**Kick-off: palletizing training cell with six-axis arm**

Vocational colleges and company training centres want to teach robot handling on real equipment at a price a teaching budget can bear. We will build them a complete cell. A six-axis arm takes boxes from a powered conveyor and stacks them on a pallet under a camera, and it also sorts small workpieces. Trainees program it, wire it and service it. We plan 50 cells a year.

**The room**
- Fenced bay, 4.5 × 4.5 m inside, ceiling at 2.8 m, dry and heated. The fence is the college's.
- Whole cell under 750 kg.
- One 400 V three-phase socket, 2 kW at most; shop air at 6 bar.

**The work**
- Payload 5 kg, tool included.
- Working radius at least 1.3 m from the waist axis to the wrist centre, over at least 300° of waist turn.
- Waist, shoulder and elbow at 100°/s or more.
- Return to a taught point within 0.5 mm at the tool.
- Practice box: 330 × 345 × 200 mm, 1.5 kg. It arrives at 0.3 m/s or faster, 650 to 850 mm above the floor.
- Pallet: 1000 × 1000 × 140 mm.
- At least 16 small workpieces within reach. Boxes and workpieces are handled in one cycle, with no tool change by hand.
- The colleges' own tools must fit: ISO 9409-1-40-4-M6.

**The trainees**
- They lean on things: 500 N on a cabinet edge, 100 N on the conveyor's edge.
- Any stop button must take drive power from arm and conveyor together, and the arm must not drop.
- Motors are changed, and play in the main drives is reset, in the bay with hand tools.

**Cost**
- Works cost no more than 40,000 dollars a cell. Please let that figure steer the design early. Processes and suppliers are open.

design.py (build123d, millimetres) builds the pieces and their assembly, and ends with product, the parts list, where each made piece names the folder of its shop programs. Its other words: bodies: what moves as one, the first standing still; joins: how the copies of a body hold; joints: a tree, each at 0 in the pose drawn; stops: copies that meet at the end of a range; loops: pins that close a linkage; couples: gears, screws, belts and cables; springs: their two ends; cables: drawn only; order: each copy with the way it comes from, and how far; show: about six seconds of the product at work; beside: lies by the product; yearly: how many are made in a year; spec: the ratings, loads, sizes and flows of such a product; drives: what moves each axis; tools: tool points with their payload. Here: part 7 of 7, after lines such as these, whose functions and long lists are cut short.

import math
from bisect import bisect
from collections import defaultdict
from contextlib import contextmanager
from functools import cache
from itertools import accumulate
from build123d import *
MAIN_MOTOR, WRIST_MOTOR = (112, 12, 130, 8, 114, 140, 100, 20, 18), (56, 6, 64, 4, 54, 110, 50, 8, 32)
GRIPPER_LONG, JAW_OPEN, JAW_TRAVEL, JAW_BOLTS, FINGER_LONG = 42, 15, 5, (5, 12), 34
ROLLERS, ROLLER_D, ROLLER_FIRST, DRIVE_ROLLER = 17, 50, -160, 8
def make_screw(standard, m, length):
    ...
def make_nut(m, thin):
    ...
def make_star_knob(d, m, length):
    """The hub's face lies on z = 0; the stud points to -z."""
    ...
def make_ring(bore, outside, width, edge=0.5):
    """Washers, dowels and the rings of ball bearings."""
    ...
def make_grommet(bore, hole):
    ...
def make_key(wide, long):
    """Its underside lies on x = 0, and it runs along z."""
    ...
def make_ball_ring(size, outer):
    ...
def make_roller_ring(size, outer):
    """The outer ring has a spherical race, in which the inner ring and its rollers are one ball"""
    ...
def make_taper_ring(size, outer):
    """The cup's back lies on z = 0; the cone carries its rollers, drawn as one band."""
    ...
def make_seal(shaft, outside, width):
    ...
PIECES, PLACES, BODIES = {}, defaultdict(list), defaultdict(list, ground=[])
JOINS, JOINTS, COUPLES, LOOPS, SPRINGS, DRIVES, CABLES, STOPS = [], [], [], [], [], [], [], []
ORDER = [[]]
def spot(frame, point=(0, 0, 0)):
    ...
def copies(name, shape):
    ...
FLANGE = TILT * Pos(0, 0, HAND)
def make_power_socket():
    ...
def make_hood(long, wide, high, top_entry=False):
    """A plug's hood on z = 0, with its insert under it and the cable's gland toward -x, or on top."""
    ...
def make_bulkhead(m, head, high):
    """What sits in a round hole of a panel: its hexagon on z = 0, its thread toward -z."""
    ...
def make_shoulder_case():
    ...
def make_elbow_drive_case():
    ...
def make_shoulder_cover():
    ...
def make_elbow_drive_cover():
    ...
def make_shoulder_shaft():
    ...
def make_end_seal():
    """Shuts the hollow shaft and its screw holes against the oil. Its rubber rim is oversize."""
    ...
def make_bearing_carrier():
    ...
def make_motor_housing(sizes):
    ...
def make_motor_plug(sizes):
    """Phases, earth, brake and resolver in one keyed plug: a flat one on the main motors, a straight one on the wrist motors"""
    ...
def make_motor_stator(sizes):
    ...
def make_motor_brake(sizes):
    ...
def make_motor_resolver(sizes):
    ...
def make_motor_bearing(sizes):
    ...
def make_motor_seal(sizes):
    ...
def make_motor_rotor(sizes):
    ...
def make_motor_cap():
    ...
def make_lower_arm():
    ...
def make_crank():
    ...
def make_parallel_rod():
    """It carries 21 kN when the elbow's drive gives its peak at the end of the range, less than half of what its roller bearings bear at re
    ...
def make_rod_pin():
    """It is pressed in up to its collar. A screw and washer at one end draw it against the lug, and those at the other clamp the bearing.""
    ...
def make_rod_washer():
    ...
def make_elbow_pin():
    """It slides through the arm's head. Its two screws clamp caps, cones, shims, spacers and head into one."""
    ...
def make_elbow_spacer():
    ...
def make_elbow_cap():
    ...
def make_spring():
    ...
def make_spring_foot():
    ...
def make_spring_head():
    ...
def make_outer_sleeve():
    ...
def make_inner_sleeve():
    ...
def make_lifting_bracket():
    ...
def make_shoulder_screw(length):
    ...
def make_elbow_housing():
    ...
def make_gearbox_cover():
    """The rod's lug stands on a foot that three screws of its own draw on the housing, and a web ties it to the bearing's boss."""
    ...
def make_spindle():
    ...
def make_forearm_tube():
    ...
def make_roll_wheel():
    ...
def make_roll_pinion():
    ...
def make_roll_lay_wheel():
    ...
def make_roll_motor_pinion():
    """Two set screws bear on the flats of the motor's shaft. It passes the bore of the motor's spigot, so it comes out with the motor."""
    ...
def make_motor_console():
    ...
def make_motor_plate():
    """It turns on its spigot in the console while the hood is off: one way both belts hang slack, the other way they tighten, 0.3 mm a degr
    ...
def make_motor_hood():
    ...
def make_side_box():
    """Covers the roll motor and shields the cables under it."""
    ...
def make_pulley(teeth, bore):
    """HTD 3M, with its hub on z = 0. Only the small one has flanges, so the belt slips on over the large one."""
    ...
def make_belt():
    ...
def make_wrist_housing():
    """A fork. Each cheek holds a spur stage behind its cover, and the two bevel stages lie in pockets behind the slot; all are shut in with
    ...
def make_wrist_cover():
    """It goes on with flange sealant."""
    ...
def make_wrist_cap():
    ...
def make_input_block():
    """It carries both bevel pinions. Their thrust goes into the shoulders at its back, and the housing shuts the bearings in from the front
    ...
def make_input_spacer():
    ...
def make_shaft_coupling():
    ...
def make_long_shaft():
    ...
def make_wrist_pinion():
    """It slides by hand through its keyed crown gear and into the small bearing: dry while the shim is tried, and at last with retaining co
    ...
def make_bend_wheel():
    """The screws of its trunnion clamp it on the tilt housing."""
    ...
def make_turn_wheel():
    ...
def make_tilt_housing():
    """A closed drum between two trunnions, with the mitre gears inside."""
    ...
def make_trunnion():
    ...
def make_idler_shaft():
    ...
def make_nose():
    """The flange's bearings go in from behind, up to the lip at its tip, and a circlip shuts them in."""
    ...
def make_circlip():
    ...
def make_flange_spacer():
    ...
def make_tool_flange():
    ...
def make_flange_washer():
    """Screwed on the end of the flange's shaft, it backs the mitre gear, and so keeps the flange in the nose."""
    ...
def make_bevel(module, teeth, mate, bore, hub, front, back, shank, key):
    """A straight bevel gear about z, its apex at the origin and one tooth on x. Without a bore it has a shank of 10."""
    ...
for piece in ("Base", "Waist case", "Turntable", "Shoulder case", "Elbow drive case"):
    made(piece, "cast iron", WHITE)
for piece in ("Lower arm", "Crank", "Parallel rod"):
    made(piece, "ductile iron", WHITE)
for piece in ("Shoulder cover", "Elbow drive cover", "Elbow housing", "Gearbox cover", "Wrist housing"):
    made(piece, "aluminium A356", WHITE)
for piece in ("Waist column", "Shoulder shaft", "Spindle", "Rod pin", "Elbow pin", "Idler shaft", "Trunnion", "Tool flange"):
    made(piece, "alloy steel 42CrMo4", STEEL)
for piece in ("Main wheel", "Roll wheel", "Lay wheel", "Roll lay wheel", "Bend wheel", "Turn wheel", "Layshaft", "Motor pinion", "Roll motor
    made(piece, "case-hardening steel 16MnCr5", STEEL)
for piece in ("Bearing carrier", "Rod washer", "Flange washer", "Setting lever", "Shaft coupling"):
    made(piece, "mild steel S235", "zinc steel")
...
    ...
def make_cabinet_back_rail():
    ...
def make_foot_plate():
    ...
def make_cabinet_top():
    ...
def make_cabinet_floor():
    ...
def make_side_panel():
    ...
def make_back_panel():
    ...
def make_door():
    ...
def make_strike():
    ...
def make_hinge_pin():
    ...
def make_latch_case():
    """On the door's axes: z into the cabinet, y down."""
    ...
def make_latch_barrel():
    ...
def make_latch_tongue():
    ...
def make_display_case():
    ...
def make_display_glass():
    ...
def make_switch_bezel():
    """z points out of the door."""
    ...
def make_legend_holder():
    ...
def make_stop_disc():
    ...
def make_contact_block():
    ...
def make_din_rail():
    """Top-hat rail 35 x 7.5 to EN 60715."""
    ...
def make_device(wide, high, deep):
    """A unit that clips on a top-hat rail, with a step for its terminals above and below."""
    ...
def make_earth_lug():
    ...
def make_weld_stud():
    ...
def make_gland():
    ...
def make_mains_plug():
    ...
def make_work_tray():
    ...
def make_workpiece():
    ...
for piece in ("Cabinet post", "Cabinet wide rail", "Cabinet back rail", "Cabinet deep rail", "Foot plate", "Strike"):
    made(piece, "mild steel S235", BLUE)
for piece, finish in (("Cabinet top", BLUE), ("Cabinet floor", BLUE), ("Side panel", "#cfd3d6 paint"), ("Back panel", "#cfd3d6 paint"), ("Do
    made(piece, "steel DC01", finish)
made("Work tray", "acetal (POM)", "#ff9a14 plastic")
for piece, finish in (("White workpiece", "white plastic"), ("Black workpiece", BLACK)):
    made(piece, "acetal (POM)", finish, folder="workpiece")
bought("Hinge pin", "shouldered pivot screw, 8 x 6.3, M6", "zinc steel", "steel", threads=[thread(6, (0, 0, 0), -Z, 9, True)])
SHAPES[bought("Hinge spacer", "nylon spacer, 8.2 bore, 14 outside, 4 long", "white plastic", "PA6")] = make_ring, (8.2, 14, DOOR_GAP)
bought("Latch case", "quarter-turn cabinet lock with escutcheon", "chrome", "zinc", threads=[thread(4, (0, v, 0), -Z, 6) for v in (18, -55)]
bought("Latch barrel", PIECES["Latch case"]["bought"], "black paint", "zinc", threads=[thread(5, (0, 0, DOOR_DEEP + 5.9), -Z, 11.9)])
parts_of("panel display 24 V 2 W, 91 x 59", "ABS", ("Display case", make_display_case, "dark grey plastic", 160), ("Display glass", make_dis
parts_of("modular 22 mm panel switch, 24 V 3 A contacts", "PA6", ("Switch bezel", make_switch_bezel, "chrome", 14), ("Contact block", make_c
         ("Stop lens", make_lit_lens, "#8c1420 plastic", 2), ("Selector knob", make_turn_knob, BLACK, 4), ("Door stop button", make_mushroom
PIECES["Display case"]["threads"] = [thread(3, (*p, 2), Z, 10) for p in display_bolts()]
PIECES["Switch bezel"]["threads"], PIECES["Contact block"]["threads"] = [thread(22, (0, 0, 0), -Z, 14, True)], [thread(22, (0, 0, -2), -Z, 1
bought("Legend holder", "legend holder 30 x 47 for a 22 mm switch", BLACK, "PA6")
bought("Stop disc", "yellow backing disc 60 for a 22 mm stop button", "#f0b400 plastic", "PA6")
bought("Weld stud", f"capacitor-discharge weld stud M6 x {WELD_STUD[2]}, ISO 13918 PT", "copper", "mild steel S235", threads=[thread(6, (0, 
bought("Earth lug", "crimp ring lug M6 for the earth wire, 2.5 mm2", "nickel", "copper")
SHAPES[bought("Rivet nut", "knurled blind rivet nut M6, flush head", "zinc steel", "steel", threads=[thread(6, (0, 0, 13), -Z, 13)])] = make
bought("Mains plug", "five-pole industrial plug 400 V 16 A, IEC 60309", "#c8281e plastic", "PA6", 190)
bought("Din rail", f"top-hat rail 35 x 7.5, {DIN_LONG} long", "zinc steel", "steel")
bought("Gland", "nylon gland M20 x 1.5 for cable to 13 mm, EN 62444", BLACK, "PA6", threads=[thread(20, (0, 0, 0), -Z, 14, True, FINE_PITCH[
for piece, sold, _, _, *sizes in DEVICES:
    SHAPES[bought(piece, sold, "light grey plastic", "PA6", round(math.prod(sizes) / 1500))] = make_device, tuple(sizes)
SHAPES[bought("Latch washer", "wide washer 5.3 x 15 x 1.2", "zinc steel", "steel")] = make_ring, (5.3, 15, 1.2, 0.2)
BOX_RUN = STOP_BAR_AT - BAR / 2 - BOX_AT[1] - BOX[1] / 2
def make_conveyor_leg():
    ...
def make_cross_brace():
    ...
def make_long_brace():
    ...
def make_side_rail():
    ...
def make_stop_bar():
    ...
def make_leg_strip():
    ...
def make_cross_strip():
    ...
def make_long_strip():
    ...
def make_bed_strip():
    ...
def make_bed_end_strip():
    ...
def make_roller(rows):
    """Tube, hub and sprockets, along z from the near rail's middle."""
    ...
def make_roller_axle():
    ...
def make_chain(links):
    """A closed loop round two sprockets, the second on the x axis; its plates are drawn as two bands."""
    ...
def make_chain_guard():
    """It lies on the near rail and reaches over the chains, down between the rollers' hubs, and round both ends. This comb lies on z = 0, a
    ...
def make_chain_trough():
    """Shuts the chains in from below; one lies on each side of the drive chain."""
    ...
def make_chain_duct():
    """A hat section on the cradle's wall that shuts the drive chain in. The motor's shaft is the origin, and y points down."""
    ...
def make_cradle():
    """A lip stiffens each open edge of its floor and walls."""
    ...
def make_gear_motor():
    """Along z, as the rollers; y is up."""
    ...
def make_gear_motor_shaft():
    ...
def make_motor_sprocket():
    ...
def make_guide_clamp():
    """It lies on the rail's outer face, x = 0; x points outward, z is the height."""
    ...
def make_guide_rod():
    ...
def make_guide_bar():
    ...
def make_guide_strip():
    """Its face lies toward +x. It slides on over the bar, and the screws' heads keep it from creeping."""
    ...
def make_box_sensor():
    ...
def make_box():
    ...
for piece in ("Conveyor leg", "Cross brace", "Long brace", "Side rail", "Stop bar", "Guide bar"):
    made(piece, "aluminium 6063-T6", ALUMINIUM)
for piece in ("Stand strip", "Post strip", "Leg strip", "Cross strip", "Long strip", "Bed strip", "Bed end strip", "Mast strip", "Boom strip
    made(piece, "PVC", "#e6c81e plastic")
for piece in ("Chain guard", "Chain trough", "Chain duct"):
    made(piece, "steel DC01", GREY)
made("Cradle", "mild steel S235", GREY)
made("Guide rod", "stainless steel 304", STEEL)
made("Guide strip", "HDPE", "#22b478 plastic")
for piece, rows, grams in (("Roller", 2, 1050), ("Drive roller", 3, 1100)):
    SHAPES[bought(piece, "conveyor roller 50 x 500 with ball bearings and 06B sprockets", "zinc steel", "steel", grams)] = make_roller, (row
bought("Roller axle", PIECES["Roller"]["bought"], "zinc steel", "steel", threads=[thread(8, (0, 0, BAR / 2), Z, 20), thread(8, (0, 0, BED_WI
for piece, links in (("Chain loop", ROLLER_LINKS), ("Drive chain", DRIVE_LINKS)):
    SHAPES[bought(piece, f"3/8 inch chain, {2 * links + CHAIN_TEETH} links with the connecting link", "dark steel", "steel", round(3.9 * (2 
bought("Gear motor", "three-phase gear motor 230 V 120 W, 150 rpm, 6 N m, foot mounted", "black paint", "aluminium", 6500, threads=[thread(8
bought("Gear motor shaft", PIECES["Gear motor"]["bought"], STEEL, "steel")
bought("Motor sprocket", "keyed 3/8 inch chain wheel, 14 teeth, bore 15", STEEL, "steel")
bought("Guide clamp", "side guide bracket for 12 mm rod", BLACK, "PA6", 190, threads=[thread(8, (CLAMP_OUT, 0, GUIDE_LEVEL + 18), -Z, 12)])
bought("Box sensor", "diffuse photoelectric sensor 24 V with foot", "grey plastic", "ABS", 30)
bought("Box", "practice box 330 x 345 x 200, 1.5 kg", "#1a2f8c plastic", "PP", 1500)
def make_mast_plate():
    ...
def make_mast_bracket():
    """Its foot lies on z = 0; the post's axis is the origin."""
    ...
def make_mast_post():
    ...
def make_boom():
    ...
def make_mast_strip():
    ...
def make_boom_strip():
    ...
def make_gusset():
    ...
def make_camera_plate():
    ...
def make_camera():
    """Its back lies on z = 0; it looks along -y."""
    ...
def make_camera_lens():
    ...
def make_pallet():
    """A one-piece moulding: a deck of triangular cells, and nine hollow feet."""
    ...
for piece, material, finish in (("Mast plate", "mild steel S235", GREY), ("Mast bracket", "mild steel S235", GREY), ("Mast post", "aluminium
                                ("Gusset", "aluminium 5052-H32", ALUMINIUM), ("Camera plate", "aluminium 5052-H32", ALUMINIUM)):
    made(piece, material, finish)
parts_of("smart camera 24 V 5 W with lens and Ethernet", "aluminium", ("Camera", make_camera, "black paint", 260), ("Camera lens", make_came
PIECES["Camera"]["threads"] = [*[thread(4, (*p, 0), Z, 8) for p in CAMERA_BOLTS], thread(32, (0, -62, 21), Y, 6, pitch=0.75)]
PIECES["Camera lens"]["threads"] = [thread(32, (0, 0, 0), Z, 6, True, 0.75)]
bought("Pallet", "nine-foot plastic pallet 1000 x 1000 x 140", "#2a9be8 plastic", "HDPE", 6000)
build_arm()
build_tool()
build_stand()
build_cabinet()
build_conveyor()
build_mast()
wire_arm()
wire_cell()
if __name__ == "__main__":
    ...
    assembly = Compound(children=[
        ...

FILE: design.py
        *copies("Button screw M3x6", make_screw("ISO7380", 3, 6)),  # Button screw M3x6
        *copies("Signal socket", make_bulkhead(20, 22, 45)),  # Signal socket
        *copies("Thin nut M20x1.5", make_nut(20, True)),  # Thin nut M20x1.5
        *copies("Air bulkhead", make_bulkhead(12, 12, 16)),  # Air bulkhead
        *copies("Thin nut M12x1", make_nut(12, True)),  # Thin nut M12x1
        *copies("Brake button", make_bulkhead(12, 10, 8)),  # Brake button
        *copies("Power socket", make_power_socket()),  # Power socket
        *copies("Power plug", make_hood(93, 43, 60, True)),  # Power plug
        *copies("Cap screw M4x8", make_screw("ISO4762", 4, 8)),  # Cap screw M4x8
        *copies("Button screw M6x12", make_screw("ISO7380", 6, 12)),  # Button screw M6x12
        *copies("Dowel 8x24", make_ring(0, 8, 24)),  # Dowel 8x24
        *copies("Shoulder case", make_shoulder_case()),  # Shoulder case
        *copies("Cap screw M10x35", make_screw("ISO4762", 10, 35)),  # Cap screw M10x35
        *copies("Lip seal 70x90", make_seal(70, 90, 10)),  # Lip seal 70x90
        *copies("Bearing 30214 cup", make_taper_ring("30214", True)),  # Bearing 30214 cup
        *copies("Bearing 30214 cone", make_taper_ring("30214", False)),  # Bearing 30214 cone
        *copies("Shoulder shaft", make_shoulder_shaft()),  # Shoulder shaft
        *copies("Lower arm", make_lower_arm()),  # Lower arm
        *copies("Dowel 10x24", make_ring(0, 10, 24)),  # Dowel 10x24
        *copies("Cap screw M10x100", make_screw("ISO4762", 10, 100)),  # Cap screw M10x100
        *copies("End seal", make_end_seal()),  # End seal
        *copies("Lifting bracket", make_lifting_bracket()),  # Lifting bracket
        *copies("Shim 111x124", make_ring(111.1, 124, 0.5, 0)),  # Shim 111x124
        *copies("Shoulder cover", make_shoulder_cover()),  # Shoulder cover
        *copies("Motor cap", make_motor_cap()),  # Motor cap
        *copies("Cap screw M4x40", make_screw("ISO4762", 4, 40)),  # Cap screw M4x40
        *copies("Crank", make_crank()),  # Crank
        *copies("Rod pin", make_rod_pin()),  # Rod pin
        *copies("Rod washer", make_rod_washer()),  # Rod washer
        *copies("Cap screw M8x16", make_screw("ISO4762", 8, 16)),  # Cap screw M8x16
        *copies("Bearing carrier", make_bearing_carrier()),  # Bearing carrier
        *copies("Bearing 61820 outer", make_ball_ring("61820", True)),  # Bearing 61820 outer
        *copies("Bearing 61820 inner", make_ball_ring("61820", False)),  # Bearing 61820 inner
        *copies("Elbow drive case", make_elbow_drive_case()),  # Elbow drive case
        *copies("Bonded seal", make_ring(6.1, 11, 1.3, 0.1)),  # Bonded seal
        *copies("Cap screw M6x30", make_screw("ISO4762", 6, 30)),  # Cap screw M6x30
        *copies("Elbow drive cover", make_elbow_drive_cover()),  # Elbow drive cover
        *copies("Elbow housing", make_elbow_housing()),  # Elbow housing
        *copies("Bearing 61816 outer", make_ball_ring("61816", True)),  # Bearing 61816 outer
        *copies("Bearing 61816 inner", make_ball_ring("61816", False)),  # Bearing 61816 inner
        *copies("Lip seal 40x47", make_seal(40, 47, 4)),  # Lip seal 40x47
        *copies("Forearm tube", make_forearm_tube()),  # Forearm tube
        *copies("Spindle", make_spindle()),  # Spindle
        *copies("Cap screw M5x25", make_screw("ISO4762", 5, 25)),  # Cap screw M5x25
        *copies("Bearing 6000 outer", make_ball_ring("6000", True)),  # Bearing 6000 outer
        *copies("Bearing 6000 inner", make_ball_ring("6000", False)),  # Bearing 6000 inner
        *copies("Roll pinion", make_roll_pinion()),  # Roll pinion
        *copies("Roll lay wheel", make_roll_lay_wheel()),  # Roll lay wheel
        *copies("Roll wheel", make_roll_wheel()),  # Roll wheel
        *copies("Gearbox cover", make_gearbox_cover()),  # Gearbox cover
        *copies("Cap screw M6x25", make_screw("ISO4762", 6, 25)),  # Cap screw M6x25
        *copies("Cap screw M10x45", make_screw("ISO4762", 10, 45)),  # Cap screw M10x45
        *copies("Bearing 61815 outer", make_ball_ring("61815", True)),  # Bearing 61815 outer
        *copies("Bearing 61815 inner", make_ball_ring("61815", False)),  # Bearing 61815 inner
        *copies("Wrist motor housing", make_motor_housing(WRIST_MOTOR)),  # Wrist motor housing
        *copies("Wrist motor stator", make_motor_stator(WRIST_MOTOR)),  # Wrist motor stator
        *copies("Wrist motor brake", make_motor_brake(WRIST_MOTOR)),  # Wrist motor brake
        *copies("Wrist motor resolver", make_motor_resolver(WRIST_MOTOR)),  # Wrist motor resolver
        *copies("Wrist motor bearing", make_motor_bearing(WRIST_MOTOR)),  # Wrist motor bearing
        *copies("Wrist motor plug", make_motor_plug(WRIST_MOTOR)),  # Wrist motor plug
        *copies("Wrist motor seal", make_motor_seal(WRIST_MOTOR)),  # Wrist motor seal
        *copies("Wrist motor rotor", make_motor_rotor(WRIST_MOTOR)),  # Wrist motor rotor
        *copies("Roll motor pinion", make_roll_motor_pinion()),  # Roll motor pinion
        *copies("Set screw M4x5", make_screw("ISO4026", 4, 5)),  # Set screw M4x5
        *copies("Cap screw M4x16", make_screw("ISO4762", 4, 16)),  # Cap screw M4x16
        *copies("Motor console", make_motor_console()),  # Motor console
        *copies("Cap screw M5x20", make_screw("ISO4762", 5, 20)),  # Cap screw M5x20
        *copies("Wrist housing", make_wrist_housing()),  # Wrist housing
        *copies("Bearing 608 outer", make_ball_ring("608", True)),  # Bearing 608 outer
        *copies("Bearing 608 inner", make_ball_ring("608", False)),  # Bearing 608 inner
        *copies("Shim 8x12", make_ring(8.1, 12, 0.5, 0)),  # Shim 8x12
        *copies("Crown gear", make_bevel(1, 35, 14, 10, 18, 2, 12, 0, 3)),  # Crown gear
        *copies("Wrist pinion", make_wrist_pinion()),  # Wrist pinion
        *copies("Bearing 6001 outer", make_ball_ring("6001", True)),  # Bearing 6001 outer
        *copies("Bearing 6001 inner", make_ball_ring("6001", False)),  # Bearing 6001 inner
        *copies("Key 3x8", make_key(3, 8)),  # Key 3x8
        *copies("Dowel 4x12", make_ring(0, 4, 12)),  # Dowel 4x12
        *copies("Input block", make_input_block()),  # Input block
        *copies("Input spacer", make_input_spacer()),  # Input spacer
        *copies("Bevel pinion", make_bevel(1, 14, 35, 0, 12, 20, 20, 39.25, 0)),  # Bevel pinion
        *copies("Shaft coupling", make_shaft_coupling()),  # Shaft coupling
        *copies("Long shaft", make_long_shaft()),  # Long shaft
        *copies("Cap screw M4x35", make_screw("ISO4762", 4, 35)),  # Cap screw M4x35
        *copies("Tilt housing", make_tilt_housing()),  # Tilt housing
        *copies("Trunnion", make_trunnion()),  # Trunnion
        *copies("Bearing 61812 outer", make_ball_ring("61812", True)),  # Bearing 61812 outer
        *copies("Bearing 61812 inner", make_ball_ring("61812", False)),  # Bearing 61812 inner
        *copies("Bearing 6203 outer", make_ball_ring("6203", True)),  # Bearing 6203 outer
        *copies("Bearing 6203 inner", make_ball_ring("6203", False)),  # Bearing 6203 inner
        *copies("Idler shaft", make_idler_shaft()),  # Idler shaft
        *copies("Key 5x14", make_key(5, 14)),  # Key 5x14
        *copies("Idler mitre gear", make_bevel(2.5, 16, 16, 16.98, 25, 15, 26, 0, 5)),  # Idler mitre gear
        *copies("Shim 17x24", make_ring(17.1, 24, 0.5, 0)),  # Shim 17x24
        *copies("Countersunk screw M4x25", make_screw("ISO10642", 4, 25)),  # Countersunk screw M4x25
        *copies("Turn wheel", make_turn_wheel()),  # Turn wheel
        *copies("Bend wheel", make_bend_wheel()),  # Bend wheel
        *copies("Dowel 4x10", make_ring(0, 4, 10)),  # Dowel 4x10
        *copies("Cap screw M4x30", make_screw("ISO4762", 4, 30)),  # Cap screw M4x30
        *copies("Nose", make_nose()),  # Nose
        *copies("Flange spacer", make_flange_spacer()),  # Flange spacer
        *copies("Circlip", make_circlip()),  # Circlip
        *copies("Tool flange", make_tool_flange()),  # Tool flange
        *copies("Key 5x12", make_key(5, 12)),  # Key 5x12
        *copies("Flange mitre gear", make_bevel(2.5, 16, 16, 16.98, 25, 15, 29, 0, 5)),  # Flange mitre gear
        *copies("Flange washer", make_flange_washer()),  # Flange washer
        *copies("Countersunk screw M4x12", make_screw("ISO10642", 4, 12)),  # Countersunk screw M4x12
        *copies("Cap screw M4x12", make_screw("ISO4762", 4, 12)),  # Cap screw M4x12
        *copies("Wrist cover", make_wrist_cover()),  # Wrist cover
        *copies("Button screw M3x10", make_screw("ISO7380", 3, 10)),  # Button screw M3x10
        *copies("Wrist cap", make_wrist_cap()),  # Wrist cap
        *copies("Button screw M5x12", make_screw("ISO7380", 5, 12)),  # Button screw M5x12
        *copies("Shaft pulley", make_pulley(60, 10)),  # Shaft pulley
        *copies("Motor plate", make_motor_plate()),  # Motor plate
        *copies("Motor pulley", make_pulley(16, 8)),  # Motor pulley
        *copies("Belt", make_belt()),  # Belt
        *copies("Motor hood", make_motor_hood()),  # Motor hood
        *copies("Grommet 20", make_grommet(14.5, 20)),  # Grommet 20
        *copies("Cap screw M3x10", make_screw("ISO4762", 3, 10)),  # Cap screw M3x10
        *copies("Side box", make_side_box()),  # Side box
        *copies("Cap screw M5x12", make_screw("ISO4762", 5, 12)),  # Cap screw M5x12
        *copies("Elbow spacer", make_elbow_spacer()),  # Elbow spacer
        *copies("Elbow pin", make_elbow_pin()),  # Elbow pin
        *copies("Parallel rod", make_parallel_rod()),  # Parallel rod
        *copies("Bearing 22205 outer", make_roller_ring("22205", True)),  # Bearing 22205 outer
        *copies("Bearing 22205 inner", make_roller_ring("22205", False)),  # Bearing 22205 inner
        *copies("Shim 30x36", make_ring(30.1, 36, 0.5, 0)),  # Shim 30x36
        *copies("Bearing 30206 cup", make_taper_ring("30206", True)),  # Bearing 30206 cup
        *copies("Bearing 30206 cone", make_taper_ring("30206", False)),  # Bearing 30206 cone
        *copies("Lip seal 50x62", make_seal(50, 62, 5)),  # Lip seal 50x62
        *copies("Elbow cap", make_elbow_cap()),  # Elbow cap
        *copies("Spring foot", make_spring_foot()),  # Spring foot
        *copies("Spring bush", make_ring(16.03, 20, 19)),  # Spring bush
        *copies("Dowel 10x30", make_ring(0, 10, 30)),  # Dowel 10x30
        *copies("Spring", make_spring()),  # Spring
        *copies("Spring head", make_spring_head()),  # Spring head
        *copies("Inner sleeve", make_inner_sleeve()),  # Inner sleeve
        *copies("Button screw M4x8", make_screw("ISO7380", 4, 8)),  # Button screw M4x8
        *copies("Outer sleeve", make_outer_sleeve()),  # Outer sleeve
        *copies("Long shoulder screw", make_shoulder_screw(25)),  # Long shoulder screw
        *copies("Shoulder screw", make_shoulder_screw(20)),  # Shoulder screw
        *copies("Changer socket", make_changer_socket()),  # Changer socket
        *copies("Wedge", make_wedge()),  # Wedge
        *copies("Changer plug", make_changer_plug()),  # Changer plug
        *copies("Cap screw M6x35", make_screw("ISO4762", 6, 35)),  # Cap screw M6x35
        *copies("Island bracket", make_island_bracket()),  # Island bracket
        *copies("Valve island", make_valve_island()),  # Valve island
        *copies("Valve plug", make_valve_plug()),  # Valve plug
        *copies("Button screw M4x12", make_screw("ISO7380", 4, 12)),  # Button screw M4x12
        *copies("Cap screw M5x10", make_screw("ISO4762", 5, 10)),  # Cap screw M5x10
        *copies("Tool post", make_tool_post()),  # Tool post
        *copies("Cup plate", make_cup_plate()),  # Cup plate
        *copies("Cap screw M5x55", make_screw("ISO4762", 5, 55)),  # Cap screw M5x55
        *copies("Cup stem", make_cup_stem(65)),  # Cup stem
        *copies("Thin nut M12", make_nut(12, True)),  # Thin nut M12
        *copies("Air elbow", make_air_elbow()),  # Air elbow
        *copies("Cup nipple", make_cup_nipple()),  # Cup nipple
        *copies("Cup", make_cup(60)),  # Cup
        *copies("Long cup stem", make_cup_stem(100)),  # Long cup stem
        *copies("Big cup", make_cup(70)),  # Big cup
        *copies("Gripper body", make_gripper_body()),  # Gripper body
        *copies("Gripper jaw", make_gripper_jaw()),  # Gripper jaw
        *copies("Cap screw M5x65", make_screw("ISO4762", 5, 65)),  # Cap screw M5x65
        *copies("Finger", make_finger()),  # Finger
        *copies("Cap screw M3x12", make_screw("ISO4762", 3, 12)),  # Cap screw M3x12
        *copies("Plunger", make_plunger()),  # Plunger
        *copies("Star knob 25", make_star_knob(25, 6, 12)),  # Star knob 25
        *copies("Hose clip", make_hose_clip()),  # Hose clip
        *copies("Stand post", make_stand_post()),  # Stand post
        *copies("Stand rail", make_stand_rail()),  # Stand rail
        *copies("Button screw M8x20", make_screw("ISO7380", 8, 20)),  # Button screw M8x20
        *copies("Stand strip", make_stand_strip()),  # Stand strip
        *copies("Hammer nut", make_hammer_nut()),  # Hammer nut
        *copies("Lower shelf", make_lower_shelf()),  # Lower shelf
        *copies("Washer M6", make_ring(6.4, 12, 1.6, 0.1)),  # Washer M6
        *copies("Top shelf", make_top_shelf()),  # Top shelf
        *copies("End cap", make_end_cap(40)),  # End cap
        *copies("Foot pad", make_foot_pad()),  # Foot pad
        *copies("Foot stud", make_foot_stud()),  # Foot stud
        *copies("Cable hook", make_cable_hook()),  # Cable hook
        *copies("Pendant holder", make_pendant_holder()),  # Pendant holder
        *copies("Nut M5", make_nut(5, False)),  # Nut M5
        *copies("Post strip", make_post_strip()),  # Post strip
        *copies("Controller case", make_controller_case()),  # Controller case
        *copies("Plug panel", make_plug_panel()),  # Plug panel
        *copies("Switch panel", make_switch_panel()),  # Switch panel
        *copies("Controller knob", make_turn_knob()),  # Controller knob
        *copies("Controller lamp", make_lit_lens()),  # Controller lamp
        *copies("Mode key", make_mode_key()),  # Mode key
        *copies("Controller stop collar", make_stop_collar()),  # Controller stop collar
        *copies("Controller stop", make_mushroom()),  # Controller stop
        *copies("Wide plug", make_hood(120, 80, 90)),  # Wide plug
        *copies("Controller plug", make_hood(60, 43, 36, True)),  # Controller plug
        *copies("Pendant case", make_pendant_case()),  # Pendant case
        *copies("Pendant screen", make_pendant_screen()),  # Pendant screen
        *copies("Pendant keys", make_pendant_keys()),  # Pendant keys
        *copies("Pendant collar", make_pendant_collar()),  # Pendant collar
        *copies("Pendant stop", make_mushroom()),  # Pendant stop
        *copies("Cabinet post", make_cabinet_post()),  # Cabinet post
        *copies("Foot plate", make_foot_plate()),  # Foot plate
        *copies("Cabinet wide rail", make_cabinet_wide_rail()),  # Cabinet wide rail
        *copies("Cabinet back rail", make_cabinet_back_rail()),  # Cabinet back rail
        *copies("Cabinet deep rail", make_cabinet_deep_rail()),  # Cabinet deep rail
        *copies("Cabinet floor", make_cabinet_floor()),  # Cabinet floor
        *copies("Strike", make_strike()),  # Strike
        *copies("Cabinet top", make_cabinet_top()),  # Cabinet top
        *copies("Rivet nut", make_ring(6, 9, 13, 0.2)),  # Rivet nut
        *copies("Gland", make_gland()),  # Gland
        *copies("Work tray", make_work_tray()),  # Work tray
        *copies("Cap screw M5x16", make_screw("ISO4762", 5, 16)),  # Cap screw M5x16

        *copies("Door", make_door()),  # Door
        *copies("Weld stud", make_weld_stud()),  # Weld stud
        *copies("Lock washer M6", make_ring(6.4, 11, 0.7, 0.1)),  # Lock washer M6
        *copies("Earth lug", make_earth_lug()),  # Earth lug
        *copies("Nut M6", make_nut(6, False)),  # Nut M6
        *copies("Display case", make_display_case()),  # Display case
        *copies("Display glass", make_display_glass()),  # Display glass
        *copies("Nut M4", make_nut(4, False)),  # Nut M4
        *copies("Legend holder", make_legend_holder()),  # Legend holder
        *copies("Switch bezel", make_switch_bezel()),  # Switch bezel
        *copies("Start lens", make_lit_lens()),  # Start lens
        *copies("Contact block", make_contact_block()),  # Contact block
        *copies("Selector knob", make_turn_knob()),  # Selector knob
        *copies("Stop lens", make_lit_lens()),  # Stop lens
        *copies("Stop disc", make_stop_disc()),  # Stop disc
        *copies("Door stop button", make_mushroom()),  # Door stop button
        *copies("Latch case", make_latch_case()),  # Latch case
        *copies("Latch barrel", make_latch_barrel()),  # Latch barrel
        *copies("Button screw M4x6", make_screw("ISO7380", 4, 6)),  # Button screw M4x6
        *copies("Hinge spacer", make_ring(8.2, 14, 4)),  # Hinge spacer
        *copies("Hinge pin", make_hinge_pin()),  # Hinge pin
        *copies("Latch tongue", make_latch_tongue()),  # Latch tongue
        *copies("Latch washer", make_ring(5.3, 15, 1.2, 0.2)),  # Latch washer
        *copies("Side panel", make_side_panel()),  # Side panel
        *copies("Back panel", make_back_panel()),  # Back panel
        *copies("Din rail", make_din_rail()),  # Din rail
        *copies("Button screw M6x16", make_screw("ISO7380", 6, 16)),  # Button screw M6x16
        *copies("Breaker", make_device(72, 86, 70)),  # Breaker
        *copies("Contactor", make_device(45, 78, 86)),  # Contactor
        *copies("Safety relay", make_device(68, 100, 115)),  # Safety relay
        *copies("Power supply", make_device(40, 125, 114)),  # Power supply
        *copies("Logic controller", make_device(110, 100, 75)),  # Logic controller
        *copies("Inverter", make_device(68, 142, 108)),  # Inverter
        *copies("Terminals", make_device(186, 48, 42)),  # Terminals
        *copies("Mains plug", make_mains_plug()),  # Mains plug
        *copies("Black workpiece", make_workpiece()),  # Black workpiece
        *copies("White workpiece", make_workpiece()),  # White workpiece
        *copies("Conveyor leg", make_conveyor_leg()),  # Conveyor leg
        *copies("Cross brace", make_cross_brace()),  # Cross brace
        *copies("Cross strip", make_cross_strip()),  # Cross strip
        *copies("Long brace", make_long_brace()),  # Long brace
        *copies("Long strip", make_long_strip()),  # Long strip
        *copies("Side rail", make_side_rail()),  # Side rail
        *copies("Corner bracket", make_corner_bracket()),  # Corner bracket
        *copies("Chain trough", make_chain_trough()),  # Chain trough
        *copies("Roller", make_roller(2)),  # Roller
        *copies("Roller axle", make_roller_axle()),  # Roller axle
        *copies("Drive roller", make_roller(3)),  # Drive roller
        *copies("Button screw M8x55", make_screw("ISO7380", 8, 55)),  # Button screw M8x55
        *copies("Cradle", make_cradle()),  # Cradle
        *copies("Chain duct", make_chain_duct()),  # Chain duct
        *copies("Gear motor", make_gear_motor()),  # Gear motor
        *copies("Gear motor shaft", make_gear_motor_shaft()),  # Gear motor shaft
        *copies("Motor sprocket", make_motor_sprocket()),  # Motor sprocket
        *copies("Lock washer M8", make_ring(8.4, 15, 0.8, 0.1)),  # Lock washer M8
        *copies("Button screw M8x16", make_screw("ISO7380", 8, 16)),  # Button screw M8x16
        *copies("Button screw M6x14", make_screw("ISO7380", 6, 14)),  # Button screw M6x14
        *copies("Drive chain", make_chain(30)),  # Drive chain
        *copies("Chain loop", make_chain(10)),  # Chain loop
        *copies("Chain guard", make_chain_guard()),  # Chain guard
        *copies("Stop bar", make_stop_bar()),  # Stop bar
        *copies("Button screw M6x50", make_screw("ISO7380", 6, 50)),  # Button screw M6x50
        *copies("Box sensor", make_box_sensor()),  # Box sensor
        *copies("Tall end cap", make_end_cap(80)),  # Tall end cap
        *copies("Bed end strip", make_bed_end_strip()),  # Bed end strip
        *copies("Bed strip", make_bed_strip()),  # Bed strip
        *copies("Guide clamp", make_guide_clamp()),  # Guide clamp
        *copies("Cap screw M6x20", make_screw("ISO4762", 6, 20)),  # Cap screw M6x20
        *copies("Guide bar", make_guide_bar()),  # Guide bar
        *copies("Guide strip", make_guide_strip()),  # Guide strip
        *copies("Guide rod", make_guide_rod()),  # Guide rod
        *copies("Button screw M6x20", make_screw("ISO7380", 6, 20)),  # Button screw M6x20
        *copies("Star knob 40", make_star_knob(40, 8, 25)),  # Star knob 40
        *copies("Leg strip", make_leg_strip()),  # Leg strip
        *copies("Box", make_box()),  # Box
        *copies("Mast plate", make_mast_plate()),  # Mast plate
        *copies("Mast post", make_mast_post()),  # Mast post
        *copies("Countersunk screw M8x25", make_screw("ISO10642", 8, 25)),  # Countersunk screw M8x25
        *copies("Mast bracket", make_mast_bracket()),  # Mast bracket
        *copies("Boom", make_boom()),  # Boom
        *copies("Boom strip", make_boom_strip()),  # Boom strip
        *copies("Gusset", make_gusset()),  # Gusset
        *copies("Camera plate", make_camera_plate()),  # Camera plate
        *copies("Camera", make_camera()),  # Camera
        *copies("Camera lens", make_camera_lens()),  # Camera lens
        *copies("Mast strip", make_mast_strip()),  # Mast strip
        *copies("Pallet", make_pallet()),  # Pallet
    ])


def pose(seconds, *angles, **others):
    return {"move": {**dict(zip(("waist", "shoulder", "elbow", "roll", "bend", "turn"), angles)), **others}, "seconds": seconds}


FEED = round(360 * (BOX_RUN - 11) / (math.pi * ROLLER_D))
JAWS = ("inner jaw", "outer jaw")

product = {
    "name": "Palletizing training cell with six-axis arm",
    "yearly": 50,
    "pieces": {name: PIECES[name] for name in PLACES},
    "bodies": dict(BODIES),
    "joins": JOINS,
    "joints": JOINTS,
    "loops": LOOPS,
    "couples": COUPLES,
    "springs": SPRINGS,
    "stops": STOPS,
    "drives": DRIVES,
    "tools": [{"on": "Tool flange-1", "at": spot(FLANGE), "payload_kg": 5}],
    # Supply rails
    #   400 V 10 A, three phases: mains plug, terminals, breaker with leakage trip, contactor. Earth goes from the terminals by a wire each to studs in the back panel, the door and both side panels, by serrated washers to the frame, and in their leads to controller, arm and gear motor.
    #   230 V 7 A from the breaker: the controller (black lead), which stays on in a stop. 230 V 2 A behind the contactor: the inverter, which feeds the gear motor (0.7 A).
    #   24 V 5 A from the power supply: logic controller, safety relay, display, camera, box sensor and the door's switches.
    #   325 V link in the controller: six drives, 6 A rated and 16 A peak for axes 1 to 3 and 4 A for axes 4 to 6, by the thick grey cable to the power socket, 500 V 16 A.
    #   24 V 4 A from the controller: the six brakes (thick grey cable; the brake button frees them by hand), measurement board and valves (thin grey cable).
    # Each motor has one hybrid cable for phases, earth, brake and resolver, which ends in a keyed plug. They are rated for 180 degrees of twist a metre, and run from the connector plate through a loop in the pedestal and up the waist column; those of axes 4 to 6 go on through the lower arm.
    # The measurement board reads the six resolvers and reports over RS-485; without the 24 V its cell feeds exciter, multiplexers and processor in short bursts, and the turns are still counted.
    # The stop buttons on pendant (red lead), controller and door lie in series on both channels of the safety relay, by the thin black lead; the logic controller only reads its state.
    #   Any of them drops the relay, and with it the contactor, the inverter's safe torque off and, by the same lead, the controller's external stop, which cuts the arm's drives and shuts the brakes.
    #   The green button resets the relay, through the contactor's mirror contact.
    # Air, 5 bar: shop air, filter regulator, bulkhead, blue hose, valve island, and from there to the cups and the gripper.
    # The tool's hose and lead are coiled at two places: the coil at the neck pays out 375 mm for the roll, which takes 120; that at the wrist 750 mm for bend and turn, which take 550.
    "cables": CABLES,
    "order": ORDER[0],
    "show": [
        pose(0.7, 8.06, 14.4, -8.7, 0, -3.7, 0, conveyor=FEED // 4),
        pose(0.3, 8.06, 15.96, -6.97, 0, -7, 0, conveyor=FEED // 3),
        pose(0.2, **dict.fromkeys(JAWS, JAW_TRAVEL - 0.8)),
        pose(0.4, 8.06, 14.4, -8.7, 0, -3.7, 0, conveyor=FEED // 2),
        pose(0.6, 48, 6, -22, 40, 8, -60, conveyor=3 * FEED // 4),
        pose(0.6, 87, 16.7, -30.2, 0, 15.5, -120, conveyor=FEED),
        pose(0.4, 87, 26.7, -38.1, 0, 13.4, -120, **dict.fromkeys(JAWS, 0)),
        pose(0.4, 87, 16.7, -30.2, 0, 15.5, -120),
        pose(1.7, -100, -6, -4, 0, 12, -120),
        pose(0.7, -100, 11, 52.3, 0, -61.3, -120),
        pose(0.6, -100, -6, -4, 0, 12, -120),
        pose(1, 0, 0, 0, 0, 0, 0),
    ],
    # The mass is an estimate: 225 kg of arm, 150 of floor plate and pedestal, 30 of controller, and 200 of stand, cabinet, conveyor, mast and pallet.
    "spec": {"grams": 605000, "volts": 400, "watts": 2000, "mates": [["Tool flange-1", "PCD 40"]]},
    "beside": ["Pallet-1"],  # it stands free on the floor, as do mast, stand, cabinet and conveyor
}
